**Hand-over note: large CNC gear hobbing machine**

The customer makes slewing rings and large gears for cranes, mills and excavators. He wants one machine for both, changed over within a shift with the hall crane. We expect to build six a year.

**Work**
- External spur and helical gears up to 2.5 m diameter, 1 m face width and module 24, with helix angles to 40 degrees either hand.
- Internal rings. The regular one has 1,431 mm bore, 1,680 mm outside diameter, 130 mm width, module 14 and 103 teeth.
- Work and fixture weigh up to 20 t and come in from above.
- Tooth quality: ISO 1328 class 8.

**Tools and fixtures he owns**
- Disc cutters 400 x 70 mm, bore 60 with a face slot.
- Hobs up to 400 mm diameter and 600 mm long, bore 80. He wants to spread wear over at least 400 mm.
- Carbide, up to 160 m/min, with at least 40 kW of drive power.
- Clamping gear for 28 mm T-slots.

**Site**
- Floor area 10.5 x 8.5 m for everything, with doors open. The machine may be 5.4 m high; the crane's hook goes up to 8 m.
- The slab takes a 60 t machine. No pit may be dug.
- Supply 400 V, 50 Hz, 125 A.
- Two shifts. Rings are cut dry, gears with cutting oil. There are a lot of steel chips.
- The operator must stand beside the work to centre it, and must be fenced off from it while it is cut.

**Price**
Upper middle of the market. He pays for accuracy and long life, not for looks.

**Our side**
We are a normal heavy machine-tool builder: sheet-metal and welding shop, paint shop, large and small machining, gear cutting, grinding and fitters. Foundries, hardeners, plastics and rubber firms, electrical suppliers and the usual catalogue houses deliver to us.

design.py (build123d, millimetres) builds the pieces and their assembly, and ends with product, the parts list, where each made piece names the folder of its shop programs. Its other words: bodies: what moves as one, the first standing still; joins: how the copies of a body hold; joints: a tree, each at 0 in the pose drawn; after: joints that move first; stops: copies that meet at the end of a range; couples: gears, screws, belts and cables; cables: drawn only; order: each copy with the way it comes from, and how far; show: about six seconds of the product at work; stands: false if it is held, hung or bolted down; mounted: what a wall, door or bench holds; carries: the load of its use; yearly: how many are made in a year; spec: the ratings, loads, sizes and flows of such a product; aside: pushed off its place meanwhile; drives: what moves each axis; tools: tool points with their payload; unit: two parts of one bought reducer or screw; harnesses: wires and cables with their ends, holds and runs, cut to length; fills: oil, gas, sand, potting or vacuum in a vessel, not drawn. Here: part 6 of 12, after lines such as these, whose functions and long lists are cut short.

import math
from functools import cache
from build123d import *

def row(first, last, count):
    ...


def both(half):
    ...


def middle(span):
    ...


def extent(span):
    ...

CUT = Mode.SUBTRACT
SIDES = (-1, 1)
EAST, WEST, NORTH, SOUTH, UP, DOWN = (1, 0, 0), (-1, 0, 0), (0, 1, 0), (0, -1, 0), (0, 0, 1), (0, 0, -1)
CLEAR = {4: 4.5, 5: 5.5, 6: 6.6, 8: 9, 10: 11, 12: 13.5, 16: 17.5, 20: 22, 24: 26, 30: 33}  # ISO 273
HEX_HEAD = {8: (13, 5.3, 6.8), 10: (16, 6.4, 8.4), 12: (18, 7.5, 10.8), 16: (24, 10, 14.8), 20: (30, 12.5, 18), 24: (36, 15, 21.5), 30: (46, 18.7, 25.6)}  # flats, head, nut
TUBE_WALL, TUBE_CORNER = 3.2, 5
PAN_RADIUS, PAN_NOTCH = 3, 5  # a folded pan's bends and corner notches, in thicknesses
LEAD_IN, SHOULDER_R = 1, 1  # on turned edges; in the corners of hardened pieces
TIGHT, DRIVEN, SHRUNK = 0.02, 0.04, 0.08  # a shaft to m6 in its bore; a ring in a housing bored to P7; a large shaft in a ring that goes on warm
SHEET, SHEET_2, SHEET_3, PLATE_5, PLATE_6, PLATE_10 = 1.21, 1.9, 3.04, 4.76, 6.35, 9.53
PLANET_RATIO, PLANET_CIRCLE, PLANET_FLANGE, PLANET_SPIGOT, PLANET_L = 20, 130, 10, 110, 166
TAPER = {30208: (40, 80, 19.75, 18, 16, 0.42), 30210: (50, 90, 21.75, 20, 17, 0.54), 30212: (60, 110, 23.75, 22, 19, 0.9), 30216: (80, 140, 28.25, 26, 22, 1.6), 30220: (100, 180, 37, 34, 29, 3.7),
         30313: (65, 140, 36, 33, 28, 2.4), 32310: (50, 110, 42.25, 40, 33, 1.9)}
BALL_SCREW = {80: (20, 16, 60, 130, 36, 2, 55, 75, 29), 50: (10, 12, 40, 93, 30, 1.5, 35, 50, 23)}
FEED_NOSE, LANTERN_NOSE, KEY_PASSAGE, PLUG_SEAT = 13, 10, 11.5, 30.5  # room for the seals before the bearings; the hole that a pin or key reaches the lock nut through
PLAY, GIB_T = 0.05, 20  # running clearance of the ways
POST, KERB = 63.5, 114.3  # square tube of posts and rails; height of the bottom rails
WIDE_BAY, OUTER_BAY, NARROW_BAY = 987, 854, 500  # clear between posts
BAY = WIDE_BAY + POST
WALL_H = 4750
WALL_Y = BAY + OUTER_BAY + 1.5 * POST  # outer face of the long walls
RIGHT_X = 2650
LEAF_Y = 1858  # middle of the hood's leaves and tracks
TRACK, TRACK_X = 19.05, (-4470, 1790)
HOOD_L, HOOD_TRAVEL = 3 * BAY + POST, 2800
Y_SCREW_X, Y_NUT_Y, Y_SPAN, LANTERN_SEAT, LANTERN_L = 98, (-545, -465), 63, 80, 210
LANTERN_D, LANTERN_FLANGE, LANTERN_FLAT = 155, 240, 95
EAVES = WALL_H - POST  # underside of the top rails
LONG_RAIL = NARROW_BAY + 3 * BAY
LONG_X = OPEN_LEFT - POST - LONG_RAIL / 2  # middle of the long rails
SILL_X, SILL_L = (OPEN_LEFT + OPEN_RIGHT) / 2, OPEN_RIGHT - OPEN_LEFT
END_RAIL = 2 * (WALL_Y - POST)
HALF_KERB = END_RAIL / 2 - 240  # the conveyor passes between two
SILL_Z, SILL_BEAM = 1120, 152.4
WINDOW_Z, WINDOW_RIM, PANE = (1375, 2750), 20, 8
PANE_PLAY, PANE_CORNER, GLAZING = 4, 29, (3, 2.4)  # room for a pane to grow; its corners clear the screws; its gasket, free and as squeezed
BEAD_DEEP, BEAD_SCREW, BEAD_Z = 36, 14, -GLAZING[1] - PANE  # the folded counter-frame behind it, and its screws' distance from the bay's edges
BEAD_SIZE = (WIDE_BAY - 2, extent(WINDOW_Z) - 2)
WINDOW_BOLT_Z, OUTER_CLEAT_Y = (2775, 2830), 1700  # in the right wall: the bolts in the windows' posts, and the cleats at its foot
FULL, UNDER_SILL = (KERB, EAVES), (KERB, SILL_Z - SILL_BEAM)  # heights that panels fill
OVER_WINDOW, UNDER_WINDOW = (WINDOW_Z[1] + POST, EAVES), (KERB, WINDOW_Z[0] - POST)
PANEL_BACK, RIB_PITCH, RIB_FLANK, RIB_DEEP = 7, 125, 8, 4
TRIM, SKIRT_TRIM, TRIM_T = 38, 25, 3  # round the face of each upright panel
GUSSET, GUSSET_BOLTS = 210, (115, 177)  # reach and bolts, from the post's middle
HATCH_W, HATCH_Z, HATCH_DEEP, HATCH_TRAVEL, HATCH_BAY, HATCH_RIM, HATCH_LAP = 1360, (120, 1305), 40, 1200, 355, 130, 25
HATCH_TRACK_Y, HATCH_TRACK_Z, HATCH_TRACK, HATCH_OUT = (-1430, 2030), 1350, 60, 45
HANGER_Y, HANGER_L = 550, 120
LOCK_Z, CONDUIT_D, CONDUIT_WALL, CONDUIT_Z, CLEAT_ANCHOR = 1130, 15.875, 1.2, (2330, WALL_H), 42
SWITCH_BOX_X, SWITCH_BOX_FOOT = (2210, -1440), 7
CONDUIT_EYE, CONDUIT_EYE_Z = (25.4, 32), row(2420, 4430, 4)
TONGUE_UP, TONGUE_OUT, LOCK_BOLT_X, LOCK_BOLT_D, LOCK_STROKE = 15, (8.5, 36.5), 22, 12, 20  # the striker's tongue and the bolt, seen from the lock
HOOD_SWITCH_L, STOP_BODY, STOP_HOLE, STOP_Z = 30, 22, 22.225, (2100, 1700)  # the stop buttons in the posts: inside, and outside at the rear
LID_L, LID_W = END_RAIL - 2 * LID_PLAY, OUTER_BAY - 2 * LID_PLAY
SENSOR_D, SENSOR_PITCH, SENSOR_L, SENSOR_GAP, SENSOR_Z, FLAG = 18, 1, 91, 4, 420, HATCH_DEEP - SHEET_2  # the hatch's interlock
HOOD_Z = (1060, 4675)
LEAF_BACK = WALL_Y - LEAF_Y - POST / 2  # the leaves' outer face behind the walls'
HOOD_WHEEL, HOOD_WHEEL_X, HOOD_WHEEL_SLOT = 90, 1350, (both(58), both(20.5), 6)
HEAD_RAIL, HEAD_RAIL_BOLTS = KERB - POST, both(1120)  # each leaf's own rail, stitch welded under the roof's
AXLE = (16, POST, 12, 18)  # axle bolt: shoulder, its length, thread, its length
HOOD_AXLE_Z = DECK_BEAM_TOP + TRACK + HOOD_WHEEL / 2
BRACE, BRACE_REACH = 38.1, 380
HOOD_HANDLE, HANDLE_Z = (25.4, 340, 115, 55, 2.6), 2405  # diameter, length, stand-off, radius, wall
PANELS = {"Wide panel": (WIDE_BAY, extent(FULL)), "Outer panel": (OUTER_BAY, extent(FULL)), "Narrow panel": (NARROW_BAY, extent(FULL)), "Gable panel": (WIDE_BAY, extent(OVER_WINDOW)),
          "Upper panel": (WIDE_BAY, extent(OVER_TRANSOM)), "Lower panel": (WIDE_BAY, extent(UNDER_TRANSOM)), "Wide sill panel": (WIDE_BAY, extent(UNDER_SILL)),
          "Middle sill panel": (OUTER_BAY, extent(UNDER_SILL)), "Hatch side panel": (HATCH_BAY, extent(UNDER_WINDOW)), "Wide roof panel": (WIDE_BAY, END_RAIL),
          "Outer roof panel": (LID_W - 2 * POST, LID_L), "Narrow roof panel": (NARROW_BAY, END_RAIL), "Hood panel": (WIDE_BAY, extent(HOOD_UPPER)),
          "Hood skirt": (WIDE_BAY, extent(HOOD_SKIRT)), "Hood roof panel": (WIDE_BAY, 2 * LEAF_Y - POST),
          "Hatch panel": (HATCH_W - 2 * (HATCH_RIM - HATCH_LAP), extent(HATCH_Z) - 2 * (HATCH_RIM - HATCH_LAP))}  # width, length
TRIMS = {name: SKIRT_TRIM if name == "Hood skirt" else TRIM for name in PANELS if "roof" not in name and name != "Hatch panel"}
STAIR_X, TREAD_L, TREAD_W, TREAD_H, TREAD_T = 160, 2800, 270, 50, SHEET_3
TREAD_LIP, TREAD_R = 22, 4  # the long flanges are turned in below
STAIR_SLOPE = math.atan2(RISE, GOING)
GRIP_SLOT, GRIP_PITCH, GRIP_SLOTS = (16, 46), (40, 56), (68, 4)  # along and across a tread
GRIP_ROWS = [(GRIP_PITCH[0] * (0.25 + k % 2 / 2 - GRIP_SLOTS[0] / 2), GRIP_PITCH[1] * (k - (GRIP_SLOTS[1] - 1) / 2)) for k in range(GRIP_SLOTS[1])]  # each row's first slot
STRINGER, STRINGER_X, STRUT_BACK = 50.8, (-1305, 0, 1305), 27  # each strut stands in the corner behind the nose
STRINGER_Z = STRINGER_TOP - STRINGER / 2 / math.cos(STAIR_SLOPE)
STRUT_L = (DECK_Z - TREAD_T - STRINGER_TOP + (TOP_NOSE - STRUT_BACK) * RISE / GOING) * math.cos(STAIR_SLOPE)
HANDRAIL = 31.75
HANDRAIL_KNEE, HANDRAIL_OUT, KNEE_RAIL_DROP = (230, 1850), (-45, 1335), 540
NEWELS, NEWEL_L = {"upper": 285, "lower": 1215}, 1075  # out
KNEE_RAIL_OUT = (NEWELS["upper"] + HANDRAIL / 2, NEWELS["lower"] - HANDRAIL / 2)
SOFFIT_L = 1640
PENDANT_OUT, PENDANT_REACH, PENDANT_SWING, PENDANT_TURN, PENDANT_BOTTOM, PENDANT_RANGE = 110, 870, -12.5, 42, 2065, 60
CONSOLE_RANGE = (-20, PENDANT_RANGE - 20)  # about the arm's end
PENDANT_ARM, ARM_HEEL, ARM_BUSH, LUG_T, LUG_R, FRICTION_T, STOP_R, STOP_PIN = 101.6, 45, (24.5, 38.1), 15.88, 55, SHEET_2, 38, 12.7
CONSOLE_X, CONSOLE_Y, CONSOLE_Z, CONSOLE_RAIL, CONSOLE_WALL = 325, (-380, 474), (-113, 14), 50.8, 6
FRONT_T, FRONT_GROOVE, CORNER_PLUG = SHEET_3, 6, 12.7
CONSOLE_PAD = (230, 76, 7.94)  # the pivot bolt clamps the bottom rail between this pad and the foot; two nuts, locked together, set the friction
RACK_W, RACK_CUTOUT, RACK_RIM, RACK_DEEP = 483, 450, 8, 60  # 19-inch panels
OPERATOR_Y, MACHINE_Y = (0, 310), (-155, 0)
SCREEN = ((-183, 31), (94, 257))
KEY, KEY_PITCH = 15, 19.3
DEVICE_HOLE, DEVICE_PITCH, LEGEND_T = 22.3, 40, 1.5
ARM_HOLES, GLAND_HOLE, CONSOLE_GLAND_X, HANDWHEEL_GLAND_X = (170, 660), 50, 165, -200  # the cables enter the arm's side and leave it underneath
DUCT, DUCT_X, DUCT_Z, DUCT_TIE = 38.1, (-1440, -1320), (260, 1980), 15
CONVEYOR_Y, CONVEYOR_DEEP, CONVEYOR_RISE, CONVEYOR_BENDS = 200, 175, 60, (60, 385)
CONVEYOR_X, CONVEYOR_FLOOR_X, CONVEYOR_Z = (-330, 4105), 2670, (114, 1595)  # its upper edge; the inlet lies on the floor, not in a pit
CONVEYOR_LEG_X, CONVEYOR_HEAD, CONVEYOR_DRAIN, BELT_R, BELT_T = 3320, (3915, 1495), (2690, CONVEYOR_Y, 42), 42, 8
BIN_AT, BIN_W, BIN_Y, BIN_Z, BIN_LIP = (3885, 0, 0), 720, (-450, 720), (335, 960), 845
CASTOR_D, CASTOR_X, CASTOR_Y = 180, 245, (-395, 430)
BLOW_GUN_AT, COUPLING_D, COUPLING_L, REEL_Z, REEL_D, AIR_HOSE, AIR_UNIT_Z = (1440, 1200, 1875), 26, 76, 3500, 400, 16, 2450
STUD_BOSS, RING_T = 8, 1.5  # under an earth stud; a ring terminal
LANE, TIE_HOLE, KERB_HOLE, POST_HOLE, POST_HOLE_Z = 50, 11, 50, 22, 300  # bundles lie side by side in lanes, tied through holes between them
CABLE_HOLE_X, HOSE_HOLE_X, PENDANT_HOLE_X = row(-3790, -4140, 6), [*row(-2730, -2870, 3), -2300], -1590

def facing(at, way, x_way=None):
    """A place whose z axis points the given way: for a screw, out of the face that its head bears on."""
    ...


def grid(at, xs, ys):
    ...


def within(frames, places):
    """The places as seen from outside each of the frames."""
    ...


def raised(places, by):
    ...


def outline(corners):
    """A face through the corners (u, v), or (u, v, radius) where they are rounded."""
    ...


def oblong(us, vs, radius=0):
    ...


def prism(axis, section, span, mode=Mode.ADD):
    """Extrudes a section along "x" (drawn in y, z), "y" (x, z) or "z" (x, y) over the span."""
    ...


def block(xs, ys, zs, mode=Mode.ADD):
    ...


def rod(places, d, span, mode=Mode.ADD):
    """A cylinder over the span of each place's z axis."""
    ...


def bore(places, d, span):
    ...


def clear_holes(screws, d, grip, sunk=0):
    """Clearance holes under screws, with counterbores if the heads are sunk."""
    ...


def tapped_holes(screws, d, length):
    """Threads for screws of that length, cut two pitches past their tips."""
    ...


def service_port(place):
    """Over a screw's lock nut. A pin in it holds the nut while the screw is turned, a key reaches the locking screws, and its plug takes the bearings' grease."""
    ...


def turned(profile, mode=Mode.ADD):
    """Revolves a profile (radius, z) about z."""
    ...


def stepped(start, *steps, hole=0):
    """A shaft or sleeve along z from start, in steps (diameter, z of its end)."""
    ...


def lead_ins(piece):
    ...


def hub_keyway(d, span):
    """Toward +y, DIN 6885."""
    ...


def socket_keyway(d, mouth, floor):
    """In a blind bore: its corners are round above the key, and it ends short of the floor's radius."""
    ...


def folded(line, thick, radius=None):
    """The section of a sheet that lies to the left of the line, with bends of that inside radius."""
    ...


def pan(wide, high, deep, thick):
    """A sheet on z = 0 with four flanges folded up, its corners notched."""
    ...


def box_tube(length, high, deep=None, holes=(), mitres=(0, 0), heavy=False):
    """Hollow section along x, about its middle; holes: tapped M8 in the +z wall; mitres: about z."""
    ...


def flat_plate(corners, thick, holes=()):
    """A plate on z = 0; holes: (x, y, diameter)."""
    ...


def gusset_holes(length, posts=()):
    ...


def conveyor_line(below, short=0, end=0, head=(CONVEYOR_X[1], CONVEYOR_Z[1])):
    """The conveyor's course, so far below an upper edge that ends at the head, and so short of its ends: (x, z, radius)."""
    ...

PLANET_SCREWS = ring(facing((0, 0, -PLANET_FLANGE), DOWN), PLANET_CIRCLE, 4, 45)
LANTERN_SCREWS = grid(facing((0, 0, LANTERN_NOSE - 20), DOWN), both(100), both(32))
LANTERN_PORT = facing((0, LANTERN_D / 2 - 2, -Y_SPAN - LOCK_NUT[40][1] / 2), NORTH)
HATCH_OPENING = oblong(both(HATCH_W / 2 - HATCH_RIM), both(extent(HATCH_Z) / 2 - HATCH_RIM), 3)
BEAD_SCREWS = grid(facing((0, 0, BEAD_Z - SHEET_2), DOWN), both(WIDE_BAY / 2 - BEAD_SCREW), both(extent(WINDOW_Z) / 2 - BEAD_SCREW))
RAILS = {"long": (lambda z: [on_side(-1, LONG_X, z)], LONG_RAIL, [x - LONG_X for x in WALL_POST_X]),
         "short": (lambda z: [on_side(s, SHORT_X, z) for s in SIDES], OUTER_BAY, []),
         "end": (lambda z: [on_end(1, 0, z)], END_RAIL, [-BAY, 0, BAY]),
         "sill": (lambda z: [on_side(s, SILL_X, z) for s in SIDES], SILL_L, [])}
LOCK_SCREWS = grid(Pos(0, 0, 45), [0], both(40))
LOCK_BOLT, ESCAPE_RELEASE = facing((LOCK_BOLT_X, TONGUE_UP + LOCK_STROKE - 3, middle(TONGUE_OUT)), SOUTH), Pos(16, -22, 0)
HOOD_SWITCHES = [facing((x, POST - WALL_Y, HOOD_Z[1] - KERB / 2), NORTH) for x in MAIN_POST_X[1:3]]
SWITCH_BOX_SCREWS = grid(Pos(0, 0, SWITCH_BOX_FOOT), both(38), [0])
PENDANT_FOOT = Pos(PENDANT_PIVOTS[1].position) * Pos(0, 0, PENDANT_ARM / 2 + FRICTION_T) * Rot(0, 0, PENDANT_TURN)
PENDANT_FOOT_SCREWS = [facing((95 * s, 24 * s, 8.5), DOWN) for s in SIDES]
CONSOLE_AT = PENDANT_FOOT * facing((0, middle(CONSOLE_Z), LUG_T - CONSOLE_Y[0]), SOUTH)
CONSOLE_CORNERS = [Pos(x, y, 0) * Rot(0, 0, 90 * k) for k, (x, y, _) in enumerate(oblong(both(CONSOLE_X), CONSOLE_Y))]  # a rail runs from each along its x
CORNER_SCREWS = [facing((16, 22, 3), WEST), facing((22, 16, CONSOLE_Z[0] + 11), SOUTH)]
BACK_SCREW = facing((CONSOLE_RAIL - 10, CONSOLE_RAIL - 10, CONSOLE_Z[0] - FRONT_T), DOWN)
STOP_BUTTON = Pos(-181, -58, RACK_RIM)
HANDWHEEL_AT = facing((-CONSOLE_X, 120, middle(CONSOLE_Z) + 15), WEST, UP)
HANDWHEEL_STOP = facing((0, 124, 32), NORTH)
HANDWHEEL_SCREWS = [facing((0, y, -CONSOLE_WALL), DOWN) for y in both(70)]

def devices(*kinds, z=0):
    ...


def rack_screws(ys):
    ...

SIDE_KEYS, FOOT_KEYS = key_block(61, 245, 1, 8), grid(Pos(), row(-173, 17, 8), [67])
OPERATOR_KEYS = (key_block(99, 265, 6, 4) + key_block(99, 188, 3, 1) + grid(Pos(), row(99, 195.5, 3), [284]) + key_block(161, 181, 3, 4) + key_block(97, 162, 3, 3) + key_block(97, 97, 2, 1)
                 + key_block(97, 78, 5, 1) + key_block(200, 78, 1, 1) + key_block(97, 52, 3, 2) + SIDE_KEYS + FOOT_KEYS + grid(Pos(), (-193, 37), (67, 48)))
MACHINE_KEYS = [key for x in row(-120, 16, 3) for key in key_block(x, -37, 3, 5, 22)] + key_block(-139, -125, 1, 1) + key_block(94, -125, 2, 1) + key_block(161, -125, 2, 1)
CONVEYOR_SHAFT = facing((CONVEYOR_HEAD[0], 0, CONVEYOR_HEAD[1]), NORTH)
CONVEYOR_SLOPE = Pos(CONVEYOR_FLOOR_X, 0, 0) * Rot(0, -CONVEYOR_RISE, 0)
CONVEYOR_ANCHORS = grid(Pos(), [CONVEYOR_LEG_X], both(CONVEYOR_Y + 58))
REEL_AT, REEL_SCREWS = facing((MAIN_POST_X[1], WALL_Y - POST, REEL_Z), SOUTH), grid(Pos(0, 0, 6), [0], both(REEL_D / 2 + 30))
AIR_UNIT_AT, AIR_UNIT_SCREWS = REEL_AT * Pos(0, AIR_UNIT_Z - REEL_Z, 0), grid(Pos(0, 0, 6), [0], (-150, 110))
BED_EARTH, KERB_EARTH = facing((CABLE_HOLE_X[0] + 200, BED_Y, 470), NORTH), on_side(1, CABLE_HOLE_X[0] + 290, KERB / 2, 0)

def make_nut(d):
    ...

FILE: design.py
def make_shift_lantern():
    _, outside, wide, *_ = TAPER[30208]
    with BuildPart() as lantern:
        stepped(-LANTERN_L, (LANTERN_D, LANTERN_NOSE - 20), (LANTERN_FLANGE, LANTERN_NOSE))  # the flange also stops the slide
        bore(Pos(), outside - 12, (0, -LANTERN_L))
        bore(Pos(), outside - TIGHT, (LANTERN_NOSE, -wide))
        bore(Pos(), outside - TIGHT, (wide - Y_SPAN, -LANTERN_L))
        bore(Pos(), PLANET_SPIGOT, (-LANTERN_SEAT, -LANTERN_L))
        lead_ins(lantern)
        block(both(LANTERN_FLANGE), (LANTERN_FLAT, LANTERN_FLANGE), both(LANTERN_L), CUT)  # the apron passes over it
        clear_holes(LANTERN_SCREWS, 12, 20)
        tapped_holes(within(Pos(0, 0, -LANTERN_L), PLANET_SCREWS), 8, 25)
        service_port(LANTERN_PORT)
    return lantern.part


def make_shift_coupling():
    seat, drive, out = BALL_SCREW[50][3], *BALL_SCREW[50][6:8]
    with BuildPart() as sleeve:
        stepped(14 - LANTERN_L, (65, -seat), hole=32)
        bore(Pos(), drive - TIGHT, (-seat, -seat - out - 1))
        chamfer(sleeve.edges().group_by(Axis.Z)[0] + sleeve.edges().group_by(Axis.Z)[-1], LEAD_IN)
        socket_keyway(drive, -seat, -seat - out - 1)
        hub_keyway(32, (-seat, -LANTERN_L))
    return sleeve.part


# ---- Enclosure frame
def cable_post(inside=(), outside=()):
    """A main post with holes (height, diameter) in its inner and outer wall."""
    with BuildPart() as post:
        add(box_tube(WALL_H, POST))
        for way, holes in zip(SIDES, (inside, outside)):
            for z, d in holes:
                bore(Pos(z - WALL_H / 2, 0, 0), d, (0, way * POST))
    return post.part


def make_main_post():
    return box_tube(WALL_H, POST)


def make_pendant_post():
    return cable_post([(POST_HOLE_Z, POST_HOLE), (HOOD_SWITCHES[1].position.Z, SENSOR_D)])


def make_reel_post():
    screws = [(screw.position.Z, 8) for screw in within(REEL_AT, REEL_SCREWS) + within(AIR_UNIT_AT, AIR_UNIT_SCREWS)]
    return cable_post([(POST_HOLE_Z, POST_HOLE), (STOP_Z[0], STOP_HOLE), (AIR_UNIT_Z, POST_HOLE), *screws], [(STOP_Z[1], STOP_HOLE)])


def make_lock_post():
    with BuildPart() as post:
        add(cable_post([(POST_HOLE_Z, POST_HOLE), (STOP_Z[0], STOP_HOLE), (HOOD_SWITCHES[0].position.Z, SENSOR_D)],
                       [(LOCK_Z, POST_HOLE), (CONDUIT_Z[0] - 70, CONDUIT_D), *[(LOCK_Z + screw.position.Y, 8) for screw in LOCK_SCREWS]]))
        bore(Pos(LOCK_Z + ESCAPE_RELEASE.position.Y - WALL_H / 2, -ESCAPE_RELEASE.position.X, 0), 15.875, both(POST))
    return post.part


def make_wall_post():
    return box_tube(extent(FULL), POST)


def window_post(span):
    return box_tube(extent(span), POST, holes=[z - middle(span) for z in WINDOW_BOLT_Z])


def make_window_post():
    return window_post((WINDOW_Z[0], EAVES))


def make_window_jamb():
    return window_post(FULL)


def make_hatch_post():
    return box_tube(extent(UNDER_WINDOW), POST)


def make_sensor_post():
    with BuildPart() as post:
        add(make_hatch_post())
        bore(Pos(SENSOR_Z - middle(UNDER_WINDOW), 0, 0), SENSOR_D, both(POST))
    return post.part


def make_sill_post():
    return box_tube(extent(UNDER_SILL), POST)


def make_long_top_rail():
    return box_tube(LONG_RAIL, POST, holes=gusset_holes(*RAILS["long"][1:]))


def make_rear_top_rail():
    return box_tube(LONG_RAIL, POST)


def make_short_top_rail():
    return box_tube(OUTER_BAY, POST, holes=gusset_holes(OUTER_BAY))


def make_end_top_rail():
    return box_tube(END_RAIL, POST, holes=gusset_holes(*RAILS["end"][1:]))


def long_kerb(xs, d, screws):
    with BuildPart() as kerb:
        add(box_tube(LONG_RAIL, KERB, POST, screws))
        bore([Pos(x - LONG_X, 0, 0) for x in xs], d, both(POST))
    return kerb.part


def make_long_kerb():
    return long_kerb([PENDANT_HOLE_X], 32, gusset_holes(LONG_RAIL))


def make_cable_kerb():
    return long_kerb(CABLE_HOLE_X + HOSE_HOLE_X, KERB_HOLE, [*gusset_holes(LONG_RAIL)[2:], KERB_EARTH.position.X - LONG_X])


def make_short_kerb():
    return box_tube(OUTER_BAY, KERB, POST, gusset_holes(OUTER_BAY))


def make_end_kerb():
    return box_tube(END_RAIL, KERB, POST, heavy=True)


def make_half_kerb():
    return box_tube(HALF_KERB, KERB, POST, gusset_holes(HALF_KERB)[:2])


def make_sill_kerb():
    return box_tube(SILL_L, KERB, POST, gusset_holes(SILL_L))


def make_sill_beam():
    return box_tube(SILL_L, SILL_BEAM, POST)


def make_transom():
    return box_tube(WIDE_BAY, POST)


def make_hatch_lintel():
    return box_tube(BAY + WIDE_BAY, POST)


def make_roof_beam():
    return box_tube(END_RAIL, POST)


def make_lid_beam():
    return box_tube(LID_L, POST)


def make_lifting_bar():
    """The lid hangs from two; their ends lie on the roof's frame."""
    end = OUTER_BAY / 2 + 40
    return flat_plate([(-end, 0), (end, 0), (end, 20), (0, 80, 200), (-end, 20)], PLATE_10, [(0, 40, 32)])


def gusset(rail, bolts, tee=False):
    arm = [(GUSSET, 0), (GUSSET, rail), (GUSSET_BOLTS[0], rail), (POST / 2, rail + 70), (POST / 2, 240)]
    other = [(-u, v) for u, v in arm[::-1]] if tee else [(-POST / 2, 240), (-POST / 2, 0)]
    with BuildPart() as plate:
        prism("z", arm + other, both(PLATE_5 / 2))
        bore(grid(Pos(), bolts, [rail / 2]), CLEAR[8], both(PLATE_5))
    return plate.part


def make_top_gusset():
    return gusset(POST, GUSSET_BOLTS)


def make_tee_gusset():
    return gusset(POST, both(GUSSET_BOLTS[1]), tee=True)


def make_foot_gusset():
    return gusset(KERB, GUSSET_BOLTS)


def make_jamb_gusset():
    return gusset(KERB, [s * bolt for s in SIDES for bolt in GUSSET_BOLTS], tee=True)


def make_floor_cleat():
    return flat_plate([(-35, 0), (35, 0), (35, 70, 8), (-35, 70, 8)], PLATE_10, [(0, CLEAT_ANCHOR, CLEAR[12])])

# ---- Panels and windows
def make_panel(name):
    """A stock section of roll-formed wall sheet, cut so that both edges lie on a crest; the upright ones come with their edge trim."""
    width, length = PANELS[name]
    flanks = 2 * round(width / RIB_PITCH)
    line = [(width / 2, 0)]
    for k in range(flanks):
        x = RIB_PITCH / 2 * ((flanks - 1) / 2 - k)
        line += [(x + RIB_FLANK / 2, -RIB_DEEP * (k % 2)), (x - RIB_FLANK / 2, -RIB_DEEP * ((k + 1) % 2))]
    with BuildPart() as panel:
        prism("y", folded([*line, (-width / 2, 0)], SHEET), both(length / 2))
        if trim := TRIMS.get(name):
            with BuildSketch():
                Rectangle(width, length)
                Rectangle(width - 2 * trim, length - 2 * trim, mode=CUT)
            extrude(amount=TRIM_T)
    return panel.part


def window_opening():
    return oblong(both(WIDE_BAY / 2 - WINDOW_RIM), both(extent(WINDOW_Z) / 2 - WINDOW_RIM), 4)


def pane_outline(lip=0):
    x, y = WIDE_BAY / 2 - PANE_PLAY + lip, extent(WINDOW_Z) / 2 - PANE_PLAY + lip
    corner = PANE_CORNER + lip * (2 - math.sqrt(2))
    half = [(x - corner, -y), (x, corner - y), (x, y - corner), (x - corner, y)]
    return half + [(-u, -v) for u, v in half]


def make_window_frame():
    with BuildPart() as frame:
        block(both(WIDE_BAY / 2), both(extent(WINDOW_Z) / 2), (0, SHEET_3))
        prism("z", window_opening(), (0, SHEET_3), CUT)
        tapped_holes(BEAD_SCREWS, 6, 16)
    return frame.part


def make_pane():
    with BuildPart() as pane:
        prism("z", pane_outline(), (BEAD_Z, BEAD_Z + PANE))
    return pane.part


def make_glazing_gasket():
    """An angle section, whose lip carries the pane's edge."""
    with BuildPart() as gasket:
        prism("z", pane_outline(GLAZING[0]), (0, BEAD_Z + 1))
        prism("z", pane_outline(), (-GLAZING[0], BEAD_Z), CUT)
        prism("z", window_opening(), (0, -GLAZING[0]), CUT)
    return gasket.part


def make_window_bead():
    with BuildPart() as bead:
        pan(*BEAD_SIZE, BEAD_DEEP, SHEET_2)
        prism("z", window_opening(), (0, SHEET_2), CUT)
        clear_holes(BEAD_SCREWS, 6, 16)
    return bead.part


# ---- Hatch and fittings on the walls
def make_hatch():
    with BuildPart() as hatch:
        pan(HATCH_W, extent(HATCH_Z), HATCH_DEEP, SHEET_2)
        prism("z", HATCH_OPENING, (0, SHEET_2), CUT)
        bore([facing((x, extent(HATCH_Z) / 2, HATCH_DEEP / 2), NORTH) for x in both(HANGER_Y)], CLEAR[12], both(5))
    return hatch.part


def bow_handle(d, length, out, radius, wall=0):
    """A bow along x that stands on z = 0."""
    with BuildPart() as handle:
        with BuildLine() as path:
            FilletPolyline((-length / 2, 0, 0), (-length / 2, 0, out), (length / 2, 0, out), (length / 2, 0, 0), radius=radius)
        with BuildSketch(Plane.XY.shift_origin((-length / 2, 0, 0))):
            Circle(d / 2)
            if wall:
                Circle(d / 2 - wall, mode=CUT)
        sweep(path=path.line)
    return handle.part


def make_hatch_handle():
    with BuildPart() as knob:
        stepped(0, (22, 35), (28, 52))
        chamfer(knob.edges().filter_by(lambda edge: edge.is_closed and edge.radius > 12), 2 * LEAD_IN)
    return knob.part


def make_hatch_track():
    with BuildPart() as track:
        prism("x", oblong(both(HATCH_TRACK / 2), both(HATCH_TRACK / 2), 4), both(extent(HATCH_TRACK_Y) / 2))
        with Locations(*[(y - middle(HATCH_TRACK_Y), 0, 0) for y in (-BAY, BAY, WALL_Y - POST / 2)]):
            track_bracket()
        block(both(extent(HATCH_TRACK_Y)), both(HATCH_TRACK / 2 - 3), both(HATCH_TRACK / 2 - 3), CUT)
        block(both(extent(HATCH_TRACK_Y)), (-HATCH_TRACK, 0), both(8.3), CUT)
    return track.part


def track_bracket():
    half = HATCH_TRACK / 2
    block(both(25), both(half + 5), (-HATCH_OUT, half + 5))
    block(both(25), (half, half + 70), (-HATCH_OUT, 6 - HATCH_OUT))
    block(both(25), (half + 40, half + 46), (-HATCH_OUT, 20))
    rod(facing((0, half, 0), NORTH), 12, (0, 90))  # height screw


def make_track_stop():
    with BuildPart() as stop:
        block(both(20), both(HATCH_TRACK / 2 - 3), both(HATCH_TRACK / 2 - 3))
    return stop.part


def make_hatch_hanger():
    room, drop = HATCH_TRACK / 2 - 3, HATCH_TRACK_Z - HATCH_Z[1]
    with BuildPart() as hanger:
        block(both(HANGER_L / 2), (-drop, 10), both(8))
        rod(grid(Pos(), both(32), [-0.25]), 2 * room - 0.5, both(room - 2))  # rollers
        rod(facing((0, -drop, 0), NORTH), 12, (0, -18))
    return hanger.part


def make_hood_lock():
    with BuildPart() as lock:
        prism("z", oblong((-25, 65), both(60), 6), (0, 45))
        rod(Pos(35, 0, 45), 22, (0, 8))  # key release
        rod(ESCAPE_RELEASE, 15, (0, -POST - 25))  # pushed from inside, it draws the bolt
        block((-25, LOCK_BOLT_X + 22), (TONGUE_UP - 2, TONGUE_UP + PLATE_10 + 2), (TONGUE_OUT[0] - 2, TONGUE_OUT[1] + 2), CUT)
        bore(LOCK_BOLT, LOCK_BOLT_D + 0.2, (0, 50 + LOCK_STROKE))
        clear_holes(LOCK_SCREWS, 8, 45)
    return lock.part


def make_lock_bolt():
    with BuildPart() as bolt:  # a spring shoots it; the solenoid draws it once the drives stand still
        rod(Pos(), LOCK_BOLT_D, (0, 50))
        lead_ins(bolt)
    return bolt.part


def make_hood_striker():
    """From the hood's bottom rail over the sill into the lock."""
    (near, far), neck, tip = (-out for out in TONGUE_OUT), -45, LOCK_BOLT_X + 19
    return flat_plate([(-170, LEAF_BACK), (-100, far, 15), (tip - 6, far), (tip, far + 5), (tip, near - 5), (tip - 6, near), (neck, near, 8), (neck, LEAF_BACK)], PLATE_10,
                      [(LOCK_BOLT_X, -middle(TONGUE_OUT), CLEAR[LOCK_BOLT_D])])


def make_safety_sensor(out, length):
    with BuildPart() as sensor:  # M18 x 1, IEC 60947-5-2, with its lock nut
        with BuildSketch():
            RegularPolygon(12, 6, major_radius=False)
        extrude(amount=4)
        rod(Pos(), SENSOR_D, (out - length, out))
    return sensor.part


def make_post_stop():
    with BuildPart() as button:
        add(make_stop_button())
        stepped(-STOP_BODY, (22, 0), (60, 1))
    return button.part


def make_door_flag():
    return box_tube(60, FLAG)  # the sensor sees it while the hatch or hood is shut


def make_switch_box():
    with BuildPart() as box:
        block(both(48), both(25), (0, SWITCH_BOX_FOOT))
        prism("z", oblong(both(30), both(25), 5), (0, 85))
        clear_holes(SWITCH_BOX_SCREWS, 6, SWITCH_BOX_FOOT)
    return box.part


def make_switch_pad():
    return flat_plate(oblong(both(55), both(25), 4), PLATE_10, [(screw.position.X, 0, 6) for screw in SWITCH_BOX_SCREWS])


def make_conduit():
    with BuildPart() as conduit:
        stepped(0, (CONDUIT_D, extent(CONDUIT_Z)), hole=CONDUIT_D - 2 * CONDUIT_WALL)
    return conduit.part


def make_conduit_eye():
    side, high = CONDUIT_EYE
    with BuildPart() as eye:
        block(both(side / 2), both(side / 2), both(high / 2))
        bore(Pos(), 16.5, both(high))
    return eye.part


# ---- Hood
def make_hood_bottom_rail():
    axles = grid(Pos(), both(HOOD_WHEEL_X), [HOOD_AXLE_Z - HOOD_Z[0] - KERB / 2])
    with BuildPart() as rail:
        add(box_tube(HOOD_L, KERB, POST))
        bore(axles, AXLE[0], both(POST))
        with Locations(*axles):
            prism("y", oblong(*HOOD_WHEEL_SLOT), (-KERB, 0), CUT)  # the wheels stand out below
    return rail.part


def make_hood_top_rail():
    return box_tube(HOOD_L, POST)


def make_hood_head_rail():
    return box_tube(HOOD_L, HEAD_RAIL, POST, HEAD_RAIL_BOLTS)


def make_hood_stile():
    return box_tube(extent(HOOD_Z) - 2 * KERB, POST)


def make_hood_beam():
    return box_tube(2 * LEAF_Y - POST, POST)


def make_hood_brace():
    return box_tube(BRACE_REACH * math.sqrt(2), BRACE, mitres=(45, -45))


def make_hood_handle():
    return bow_handle(*HOOD_HANDLE)


def make_hood_axle():
    """Its nut seats on the shoulder, and can't crush the rail."""
    d, length, screw, thread_l = AXLE
    with BuildPart() as axle:
        stepped(-length - thread_l, (screw, -length), (d - PLAY, 0), (24, 11))
        with BuildSketch(Plane.XY.offset(11)):
            RegularPolygon(4, 6, major_radius=False)
        extrude(amount=-6.6, mode=CUT)
    return axle.part


def make_hood_wheel():
    tread, groove = HOOD_WHEEL / 2, TRACK / 2 + 0.25
    half = [(8.05, 20), (18, 20), (18, 16), (tread + 7, 16), (tread + 7, groove), (tread, groove)]
    with BuildPart() as wheel:
        turned(half + [(r, -z) for r, z in half[::-1]])
    return wheel.part


# ---- Stairs
@cache
def grip_slot():
    a, b = GRIP_SLOT[0] / 2, GRIP_SLOT[1] / 2
    return outline([(0, -b), (a, -b / 2), (a, b / 2), (0, b), (-a, b / 2), (-a, -b / 2)]).outer_wire()


def make_tread():
    slots = [Pos(x + GRIP_PITCH[0] * k, y) * grip_slot() for x, y in GRIP_ROWS for k in range(GRIP_SLOTS[0])]
    flat, long = TREAD_W / 2 - PAN_NOTCH * TREAD_T, TREAD_L / 2 - PAN_NOTCH * TREAD_T
    with BuildPart() as tread:
        with PolarLocations(0, 2):
            prism("x", folded([(TREAD_W / 2 - TREAD_LIP, -TREAD_H), (TREAD_W / 2, -TREAD_H), (TREAD_W / 2, 0), (flat, 0)], TREAD_T, TREAD_R), both(long))
            prism("y", folded([(TREAD_L / 2, -TREAD_H), (TREAD_L / 2, 0), (long, 0)], TREAD_T, TREAD_R), both(flat))
        prism("z", Face(outline(oblong(both(long), both(flat))).outer_wire(), slots), (-TREAD_T, 0))
    return tread.part


def make_stringer():
    slope = math.degrees(STAIR_SLOPE)
    return box_tube(STRINGER_Z / math.sin(STAIR_SLOPE), STRINGER, mitres=(-slope, 90 - slope))


def make_tread_strut():
    return box_tube(STRUT_L, HANDRAIL, mitres=(0, -math.degrees(STAIR_SLOPE)))


def make_stair_soffit():
    return flat_plate(oblong(both(SOFFIT_L / 2), both(STRINGER_X[2] + STRINGER / 2)), SHEET)


def make_newel():
    return box_tube(NEWEL_L, HANDRAIL, mitres=(0, math.degrees(STAIR_SLOPE)))


def make_handrail():
    return box_tube((HANDRAIL_OUT[1] - HANDRAIL_KNEE[0]) / math.cos(STAIR_SLOPE), HANDRAIL, mitres=(-math.degrees(STAIR_SLOPE) / 2, 0))


def make_handrail_end():
    return box_tube(HANDRAIL_KNEE[0] - HANDRAIL_OUT[0], HANDRAIL, mitres=(0, math.degrees(STAIR_SLOPE) / 2))


def make_knee_rail():
    return box_tube(extent(KNEE_RAIL_OUT) / math.cos(STAIR_SLOPE), HANDRAIL, mitres=(-math.degrees(STAIR_SLOPE),) * 2)


# ---- Pendant
def stop_slot(first, span):
    """The arc in which a stop pin runs, from that angle on through the pendant's range."""
    with BuildSketch(Plane.XY.offset(span[0])) as slot:
        SlotArc(Edge.make_circle(STOP_R, start_angle=first, end_angle=first + PENDANT_RANGE), STOP_PIN + 0.1)
    extrude(slot.sketch, amount=extent(span), dir=UP, mode=CUT)


def make_pendant_lug():
    with BuildPart() as lug:
        prism("z", [(-LUG_R, -LUG_R, LUG_R), (LUG_R, -LUG_R, LUG_R), (LUG_R, 20), (POST / 2 - TUBE_CORNER, PENDANT_OUT), (TUBE_CORNER - POST / 2, PENDANT_OUT), (-LUG_R, 20)], (0, LUG_T))
        bore(Pos(), ARM_BUSH[0], (0, LUG_T))
        stop_slot(PENDANT_SWING - PENDANT_RANGE, (0, LUG_T))
    return lug.part


def make_pendant_arm():
    with BuildPart() as arm:
        add(box_tube(PENDANT_REACH + 2 * ARM_HEEL, PENDANT_ARM))
        bore(grid(Pos(), both(PENDANT_REACH / 2), [0]), ARM_BUSH[1], both(PENDANT_ARM))
        bore(grid(Pos(), both(PENDANT_REACH / 2 - STOP_R), [0]), STOP_PIN, (0, PENDANT_ARM))
        bore([facing((x - PENDANT_REACH / 2, 0, 0), way) for x, way in zip(ARM_HOLES, (NORTH, DOWN))], GLAND_HOLE, (0, PENDANT_ARM))
    return arm.part


def make_arm_bush():
    with BuildPart() as bush:
        stepped(-PENDANT_ARM / 2, (ARM_BUSH[1], PENDANT_ARM / 2), hole=ARM_BUSH[0])
    return bush.part


def make_arm_plug():
    return flat_plate(oblong(both(PENDANT_ARM / 2), both(PENDANT_ARM / 2), TUBE_CORNER), SHEET_3)


def make_arm_stop_pin():
    with BuildPart() as pin:
        rod(Pos(), STOP_PIN, (-TUBE_WALL, 14))
    return pin.part


def make_friction_washer():
    with BuildPart() as washer:
        stepped(0, (60, FRICTION_T), hole=25)
    return washer.part


def make_pendant_foot():
    with BuildPart() as foot:
        prism("z", oblong(both(115), both(LUG_R), 20), (0, LUG_T))
        bore(Pos(), 24, (0, LUG_T))
        clear_holes(PENDANT_FOOT_SCREWS, 8, LUG_T, 8.5)
        stop_slot(180 + PENDANT_SWING - PENDANT_TURN - CONSOLE_RANGE[1], (0, LUG_T))
    return foot.part


def make_console_pad():
    long, wide, thick = CONSOLE_PAD
    holes = [(0, 0, CLEAR[24])] + [(screw.position.X, screw.position.Y, 8) for screw in PENDANT_FOOT_SCREWS]
    return flat_plate(oblong(both(long / 2), both(wide / 2), 6), thick, holes)


def rail_section():
    """An extruded channel with a groove for the front plate."""
    (back, front), lip, groove = CONSOLE_Z, CONSOLE_RAIL, CONSOLE_RAIL - FRONT_GROOVE
    return [(0, back, 3), (lip, back, 3), (lip, back + 22), (CONSOLE_WALL, back + 22), (CONSOLE_WALL, front - 22), (lip, front - 22),
            (lip, -FRONT_T - 0.1), (groove, -FRONT_T - 0.1), (groove, 0), (lip, 0), (lip, front, 3), (0, front, 3)]


def console_rail(length):
    span = (CONSOLE_RAIL, length - CONSOLE_RAIL)
    prism("x", rail_section(), span)
    tapped_holes([CORNER_SCREWS[0], Pos(length, 0, 0) * Rot(0, 0, 90) * CORNER_SCREWS[1]], 6, 50)


def make_console_bottom_rail():
    with BuildPart() as rail:
        console_rail(2 * CONSOLE_X)
        foot = (CONSOLE_AT * CONSOLE_CORNERS[0]).inverse() * PENDANT_FOOT
        clear_holes(within(foot, PENDANT_FOOT_SCREWS), 8, 16)
        clear_holes([foot * Pos(0, 0, LUG_T + CONSOLE_WALL)], 24, CONSOLE_WALL)
        for x, d in ((CONSOLE_GLAND_X, GLAND_HOLE), (HANDWHEEL_GLAND_X, 8.5)):
            bore(facing((CONSOLE_X + x, 0, middle(CONSOLE_Z)), NORTH), d, (0, CONSOLE_WALL))
    return rail.part


def make_console_right_rail():
    with BuildPart() as rail:
        console_rail(extent(CONSOLE_Y))
    return rail.part


def make_console_top_rail():
    with BuildPart() as rail:
        console_rail(2 * CONSOLE_X)
    return rail.part


def make_console_left_rail():
    with BuildPart() as rail:
        console_rail(extent(CONSOLE_Y))
        clear_holes(within(CONSOLE_CORNERS[3].inverse() * HANDWHEEL_AT, HANDWHEEL_SCREWS), 6, CONSOLE_WALL)
    return rail.part


def make_console_corner():
    across, along, deep = (CONSOLE_WALL + 0.05, CONSOLE_RAIL - FRONT_GROOVE - 2), (0, CONSOLE_RAIL + CORNER_PLUG), (CONSOLE_Z[0] + 22.05, CONSOLE_Z[1] - 22.05)
    with BuildPart() as corner:
        prism("z", [(0, 0, 4), (CONSOLE_RAIL, 0), (CONSOLE_RAIL, CONSOLE_RAIL), (0, CONSOLE_RAIL)], CONSOLE_Z)
        block(along, across, deep)
        block(across, along, deep)
        clear_holes(CORNER_SCREWS, 6, CONSOLE_RAIL - 16, 16)
        tapped_holes([BACK_SCREW], 6, 16)
    return corner.part


def make_console_front():
    inset = CONSOLE_RAIL - FRONT_GROOVE + 0.1
    with BuildPart() as front:
        for x, y in ((inset, CONSOLE_RAIL + 0.1), (CONSOLE_RAIL + 0.1, inset)):
            block(both(CONSOLE_X - x), (CONSOLE_Y[0] + y, CONSOLE_Y[1] - y), (-FRONT_T, 0))
        for low, high in (OPERATOR_Y, MACHINE_Y):
            block(both(RACK_CUTOUT / 2), (low + 10, high - 10), (-FRONT_T, 0), CUT)
        clear_holes(rack_screws(OPERATOR_Y) + rack_screws(MACHINE_Y), 4, FRONT_T)
        bore(devices(), DEVICE_HOLE, (-FRONT_T, 0))
        with Locations(*devices()):
            block(both(1.6), (0, 24.1 - DEVICE_HOLE / 2), (-FRONT_T, 0), CUT)  # 22 hole, IEC 60947-5-1
    return front.part


def make_console_back():
    inset = CONSOLE_RAIL - 22
    holes = [(screw.position.X, screw.position.Y, CLEAR[6]) for screw in within(CONSOLE_CORNERS, [BACK_SCREW])]
    return flat_plate(oblong(both(CONSOLE_X - inset), (CONSOLE_Y[0] + inset, CONSOLE_Y[1] - inset), 6), FRONT_T, holes)


def duct_tube(length, side):
    with BuildPart() as tube:
        add(box_tube(length, DUCT, mitres=(0, 45)))
        bore([facing((DUCT_TIE - length / 2, 0, z), side) for z in both(9)], 5.5, (0, DUCT))  # for a cable tie at its mouth
    return tube.part


def make_duct():
    return duct_tube(extent(DUCT_Z), NORTH)


def make_duct_elbow():
    return duct_tube(extent(DUCT_X), SOUTH)


def make_conduit_gland():
    with BuildPart() as gland:
        stepped(-9, (GLAND_HOLE, 0), (GLAND_HOLE + 8, 9), hole=42.6)
    return gland.part


def keypad(keys):
    xs, ys = ([getattr(key.position, way) for key in keys] for way in "XY")
    with BuildPart() as pad:
        block((min(xs) - KEY, max(xs) + KEY), (min(ys) - KEY, max(ys) + KEY), (1, 2))
        with Locations(*keys):
            prism("z", oblong(both(KEY / 2), both(KEY / 2), 1.5), (1.5, RACK_RIM + 1.5))
    return pad.part


@cache
def make_operator_keys():
    return keypad(OPERATOR_KEYS)


@cache
def make_machine_keys():
    return keypad(MACHINE_KEYS)


def rack_panel(ys):
    prism("z", oblong(both(RACK_W / 2), (ys[0] + 0.3, ys[1] - 0.3), 5), (0, RACK_RIM - 2))
    prism("z", oblong(both(RACK_W / 2 - 10), (ys[0] + 7, ys[1] - 7), 3), (0, RACK_RIM))
    block(both(RACK_CUTOUT / 2 - 0.1), (ys[0] + 10.1, ys[1] - 10.1), (-RACK_DEEP, 0))
    rod(rack_screws(ys), 14, (-FRONT_T, -FRONT_T - RACK_RIM - 0.5))
    with Locations(*raised(rack_screws(ys), -FRONT_T)):
        prism("z", oblong(both(9), both(6), 4), (-2, -RACK_RIM - 0.3))  # caps over the fixings
    bore(rack_screws(ys), 4, (0, -FRONT_T - RACK_RIM + 0.5))


def make_operator_panel():
    with BuildPart() as panel:
        rack_panel(OPERATOR_Y)
        block(*SCREEN, (3, RACK_RIM), CUT)
        block(*[(low - 4, high + 4) for low, high in SCREEN], (3, 4), CUT)  # room round the glass
        loft([Pos(0, 0, z) * outline(oblong(*[(low - out, high + out) for low, high in SCREEN])) for z, out in ((4.5, 0), (RACK_RIM, 9))], mode=CUT)  # bezel
        with Locations(*SIDE_KEYS):  # a groove leads from each soft key to its field
            block((-21, -KEY / 2), (KEY / 2 - 0.6, KEY / 2 + 0.6), (RACK_RIM - 1, RACK_RIM), CUT)
        with Locations(*FOOT_KEYS):
            block((-KEY / 2 - 0.6, 0.6 - KEY / 2), (KEY / 2, 18), (RACK_RIM - 1, RACK_RIM), CUT)
        bore(grid(Pos(0, 0, RACK_RIM), (-184, -158), [281]), 4, (0, -1))  # status lamps
        prism("z", [(195, 15, 11), (219, 15, 11), (219, 55), (195, 55)], (RACK_RIM, RACK_RIM + 3))  # flap over the USB socket
        block((195, 219), (44, 46), (RACK_RIM + 1, RACK_RIM + 3), CUT)  # its hinge
        add(make_operator_keys(), mode=CUT)
    return panel.part


def make_screen():
    with BuildPart() as screen:
        block(*[(low - 2, high + 2) for low, high in SCREEN], (3, 4))
    return screen.part


def make_machine_panel():
    dials = grid(Pos(0, 0, RACK_RIM), (104, 171), [-57])
    with BuildPart() as panel:
        rack_panel(MACHINE_Y)
        rod(dials, 60, (0, 2))  # spindle and feed override
        with Locations(*dials):
            turned([(0, 0), (19, 0), (17, 20, 3), (0, 20)])
        with Locations(*[dial * Rot(0, 0, angle) for dial, angle in zip(dials, (0, 110))]):
            prism("z", [(0, -3), (15, -3), (20, 0), (15, 3), (0, 3)], (2, 21))  # pointers
        with Locations(*within(MACHINE_KEYS, grid(Pos(), [0], both(KEY / 2 + 2)))):
            block(both(KEY_PITCH / 2 + 0.1), both(0.8), (RACK_RIM, RACK_RIM + 2))  # guard ribs between the rows of keys
        with Locations(*within(dials, [Rot(0, 0, angle) * Pos(24, 0, 2) for angle in row(-30, 210, 13)])):
            Box(7, 1.2, 1, mode=CUT)
        with Locations((207, -125, RACK_RIM)):  # key switch
            stepped(0, (18, 5), (12, 7))
            block(both(4), both(0.8), (3, 7), CUT)
        bore(STOP_BUTTON, 22, (0, -5.5))
        bore(grid(Pos(0, 0, RACK_RIM), (-195, -171), [-122]), 17, (0, -0.6))
        add(make_machine_keys(), mode=CUT)
    return panel.part


def make_stop_button():
    with BuildPart() as button:
        turned([(0, -5), (11, -5), (11, 1), (14, 1), (14, 16), (10, 16), (10, 22), (16, 24), (16, 38, 5), (0, 38)])
    return button.part


def make_stop_disc():
    with BuildPart() as disc:
        stepped(0, (60, 1), hole=DEVICE_HOLE)
    return disc.part


def legend_holder():
    prism("z", [(-15, -15, 15), (15, -15, 15), (15, 36, 2), (-15, 36, 2)], (-LEGEND_T, 0))
    prism("z", oblong(both(15), (17, 36), 2), (0, 2))
    block(both(13.5), (18.5, 34.5), (1, 2), CUT)


def device(front, legend=False, deep=45, grip=None):
    """A 22 mm control device by the profile of its front; grip: the width, height and reach of its key or knob."""
    with BuildPart() as unit:
        turned([(0, -deep), (11.1, -deep), (11.1, 0), (14.5, 0), *front])
        if legend:
            legend_holder()
        if grip:
            prism("x", oblong(both(grip[1] / 2), (front[-1][1] - 6, grip[2]), 5), both(grip[0] / 2))
    return unit.part


def make_legend_holder():
    with BuildPart() as holder:
        legend_holder()
        bore(Pos(), DEVICE_HOLE, both(LEGEND_T))
    return holder.part


def make_blanking_plug():
    return device([(14.5, 3, 1.5), (0, 3)], deep=14)


@cache
def make_pilot_lamp():
    return device([(14.5, 15, 11), (0, 15)])


def make_beacon_lamp():
    return device([(14.5, 9), (13.5, 9), (13.5, 30, 1.5), *[(r, 30 - 0.8 * (k % 2)) for k, r in enumerate(row(11, 0, 7))]])  # the lens is ringed


@cache
def make_push_button(legend):
    return device([(14.5, 12, 1.5), (12, 12), (12, 9), (11, 9), (11, 11), (0, 11)], legend)


def make_key_switch():
    with BuildPart() as switch:
        add(device([(14.5, 10), (13, 10), (13, 30, 2), (7, 30), (7, 31.5), (0, 31.5)], grip=(2.2, 22, 58)))
        with Locations((0, -17, 52)):
            Torus(11, 0.9)  # key ring
    return switch.part


def make_selector():
    return device([(14.5, 12, 2), (0, 12)], grip=(7, 30, 28))


def make_handwheel_box():
    with BuildPart() as box:
        prism("z", [(-36, -125, 15), (36, -125, 15), (36, -20), (48, 10), (48, 125, 15), (-48, 125, 15), (-48, 10), (-36, -20)], (0, 68))
        rod(Pos(0, -50, 68), 62, (0, 20))
        rod(Pos(20, -50, 88), 12, (0, 14))
        rod(grid(Pos(0, 0, 68), both(22), [85]), 22, (0, 14))
        with Locations(*grid(Pos(0, 0, 68), row(-26, 26, 3), (20, 45))):
            Box(KEY, KEY, 3)
        tapped_holes(HANDWHEEL_SCREWS, 6, 16)
        bore(HANDWHEEL_STOP, 22, (1, -5.5))
    return box.part


# ---- Chip conveyor and bin
def make_conveyor_case():
    (x, z), (knee_x, knee_z, bend), slope = CONVEYOR_HEAD, conveyor_line(CONVEYOR_DEEP)[2], math.radians(CONVEYOR_RISE)
    facet = bend * math.tan(slope / 2)
    lid_bolts = [*[(CONVEYOR_SLOPE * Pos(along, CONVEYOR_Y, -22)).position for along in (*row(300, 1400, 6), 1825)],
                 *[(at, CONVEYOR_Y, CONVEYOR_Z[1] - 22) for at in (x - 205, CONVEYOR_X[1] - 30)]]
    leg_bolts = [(CONVEYOR_LEG_X + aside, CONVEYOR_Y + 30, high) for aside, highs in ((-14, (735, 810)), (14, (735, 810)), (-315, (346, 374))) for high in highs]
    with BuildPart() as case:
        prism("y", conveyor_line(CONVEYOR_DEEP) + conveyor_line(0)[::-1], both(CONVEYOR_Y))
        prism("y", [(knee_x - facet * math.cos(slope), knee_z - facet * math.sin(slope)), (knee_x + facet, knee_z), (knee_x, knee_z)], both(CONVEYOR_Y))
        for s in SIDES:
            side, foot = (s * CONVEYOR_Y, s * (CONVEYOR_Y + 30)), Pos(CONVEYOR_LEG_X, s * (CONVEYOR_Y + 15), 0)
            prism("y", conveyor_line(SHEET_3) + conveyor_line(0)[::-1], side)  # the lid's flange
            block((CONVEYOR_LEG_X - 30, CONVEYOR_LEG_X + 30), side, (90, 860))
            block((CONVEYOR_LEG_X - 380, CONVEYOR_LEG_X), side, (335, 385))
            rod(foot, 20, (0, 100))  # levelling foot
            rod(foot, 130, (0, PLATE_10))
            block((x - 45, x + 45), (side[0], s * (CONVEYOR_Y + 20)), (z - 45, z + 45))  # take-up bearing, with its guides and screw
            rod(CONVEYOR_SHAFT, 60, side)
            for guide in (z - 52, z + 45):
                block((x - 130, CONVEYOR_X[1] - 15), (side[0], s * (CONVEYOR_Y + 16)), (guide, guide + 7))
            block((x - 130, x - 120), (side[0], s * (CONVEYOR_Y + 20)), (z - 45, z + 45))
            rod(facing((x, s * (CONVEYOR_Y + 10), z), WEST), 12, (0, 150))
            with BuildSketch(*[Plane(facing((at, s * (out - 1), high), (0, s, 0))) for at, out, high in lid_bolts + leg_bolts]):
                RegularPolygon(HEX_HEAD[8][0] / 2, 6, major_radius=False)
            extrude(amount=HEX_HEAD[8][1] + 1)
        rod(facing(CONVEYOR_DRAIN, NORTH), 56, (0, 35))  # the cutting oil's outlet
        block((CONVEYOR_LEG_X - 20, CONVEYOR_LEG_X + 20), both(CONVEYOR_Y), (200, 240))
        block(CONVEYOR_X, both(CONVEYOR_Y), (-CONVEYOR_DEEP, 0), CUT)
        with BuildPart(mode=CUT):
            prism("y", conveyor_line(CONVEYOR_DEEP - 3, 3) + conveyor_line(3, 3)[::-1], both(CONVEYOR_Y - 3))
            block(CONVEYOR_X, both(CONVEYOR_Y), (-CONVEYOR_DEEP, 3), CUT)
        block((CONVEYOR_X[0] + 80, RIGHT_X - 200), both(CONVEYOR_Y - 3), (CONVEYOR_Z[0] - 10, CONVEYOR_Z[0]), CUT)  # inlet
        bore(facing(CONVEYOR_DRAIN, NORTH), 45, (-5, 35))
        block((x - 60, CONVEYOR_X[1] - 3), both(CONVEYOR_Y - 3), (CONVEYOR_Z[1] - CONVEYOR_DEEP - 5, CONVEYOR_Z[1] - 100), CUT)  # outlet
        bore(CONVEYOR_SHAFT, 30.1, (-CONVEYOR_Y - 22, CONVEYOR_Y + 30))
        bore(CONVEYOR_ANCHORS, CLEAR[12], (0, PLATE_10))
    return case.part


def make_conveyor_belt():
    with BuildPart() as belt:  # hinged plates as one band
        for r, mode in ((BELT_R, Mode.ADD), (BELT_R - BELT_T, CUT)):
            inset, head = CONVEYOR_Z[0] / 2 - r, [at + CONVEYOR_Z[0] / 2 for at in CONVEYOR_HEAD]
            prism("y", conveyor_line(inset + 2 * r, inset, r, head) + conveyor_line(inset, inset, r, head)[::-1], both(CONVEYOR_Y - 3), mode)
    return belt.part


def make_conveyor_shaft():
    with BuildPart() as shaft:
        rod(Pos(), 30, (-CONVEYOR_Y - 21.9, CONVEYOR_Y + 130))
        for s in SIDES:
            rod(Pos(), 2 * (BELT_R - BELT_T) - 0.4, (s * (CONVEYOR_Y - 25), s * (CONVEYOR_Y - 3.1)))
    return shaft.part


def make_conveyor_motor():
    with BuildPart() as drive:
        prism("z", oblong(both(65), (-100, 65), 25), (CONVEYOR_Y + 30, CONVEYOR_Y + 175))
        with Locations(facing((0, -36, CONVEYOR_Y + 115), WEST)):
            stepped(50, (100, 80), (140, 90), (135, 250), (145, 310))
        bore(Pos(), 30.1, (CONVEYOR_Y, CONVEYOR_Y + 130.1))
    return drive.part

def make_bin_tub():
    def side(inset):
        return [(BIN_Y[0] + inset, BIN_LIP), (60, BIN_Z[0] + inset, 120), (BIN_Y[1] - inset, BIN_Z[0] + inset, 30), (BIN_Y[1] - inset, BIN_Z[1]), (BIN_Y[0] + 170, BIN_Z[1])]

    rim = [(BIN_Y[1] + 25, BIN_Z[1]), (BIN_Y[0] + 170, BIN_Z[1]), (BIN_Y[0], BIN_LIP)]
    with BuildPart() as tub:
        prism("x", side(0), both(BIN_W / 2))
        prism("x", folded(rim, 35, 5), both(BIN_W / 2 + 25))
        for s in SIDES:  # the rockers on which it rolls over, with their studs
            prism("x", [(-240, 640), (-140, BIN_Z[0] + 10, 250), (120, BIN_Z[0] + 10), (120, 640)], (s * (BIN_W / 2 - 40), s * (BIN_W / 2 - 28)))
            rod([facing((s * (BIN_W / 2 - 34), y, z), EAST) for y, z in ((-195, 560), (-172, 495), (-135, 440), (-80, 395))], 16, both(20))
        prism("x", side(5)[:4] + [(BIN_Y[0] + 5, BIN_Z[1])], both(BIN_W / 2 - 4), CUT)
    return tub.part


def make_bin_chassis():
    top, frame_y = 290, (CASTOR_Y[0] - 40, BIN_Y[1] - 60)
    with BuildPart() as chassis:
        for s in SIDES:
            block((s * (CASTOR_X - 85), s * (CASTOR_X + 85)), frame_y, (top - 85, top))
            block((s * (CASTOR_X - 80), s * (CASTOR_X + 80)), frame_y, (top - 80, top - 5), CUT)  # fork pockets
            prism("x", [(-280, top), (frame_y[1], top), (frame_y[1], BIN_Z[0]), (60, BIN_Z[0]), (-130, BIN_Z[0] + 190), (-280, BIN_Z[0] + 190)], (s * (CASTOR_X - 15), s * (CASTOR_X + 15)))  # rocker tracks
        for y in (frame_y[0], frame_y[1] - 70):
            block(both(CASTOR_X + 40), (y, y + 70), (top, top + 40))
        with Locations(*grid(Pos(), both(CASTOR_X), CASTOR_Y)):
            prism("x", [(-25, CASTOR_D / 2 - 22, 15), (25, CASTOR_D / 2 - 22, 15), (100, top - 85), (-35, top - 85)], both(36))
            block(both(30), both(CASTOR_D), (0, CASTOR_D + 10), CUT)
            rod(facing((0, 0, CASTOR_D / 2), EAST), 20, both(44))
    return chassis.part


def make_bin_wheel():
    with BuildPart() as wheel:
        turned([(10, -29), (28, -29), (28, -10), (70, -10), (70, -25), (CASTOR_D / 2, -25, 8), (CASTOR_D / 2, 25, 8), (70, 25), (70, 10), (28, 10), (28, 29), (10, 29)])
    return wheel.part


# ---- Cabinet and hydraulic unit
def earth_studs(places):
    """M8 studs, each on a boss and with its nut."""
    with Locations(*places):
        stepped(-STUD_BOSS, (16, 0), (8, 14))
        add(Pos(0, 0, RING_T) * make_nut(8))
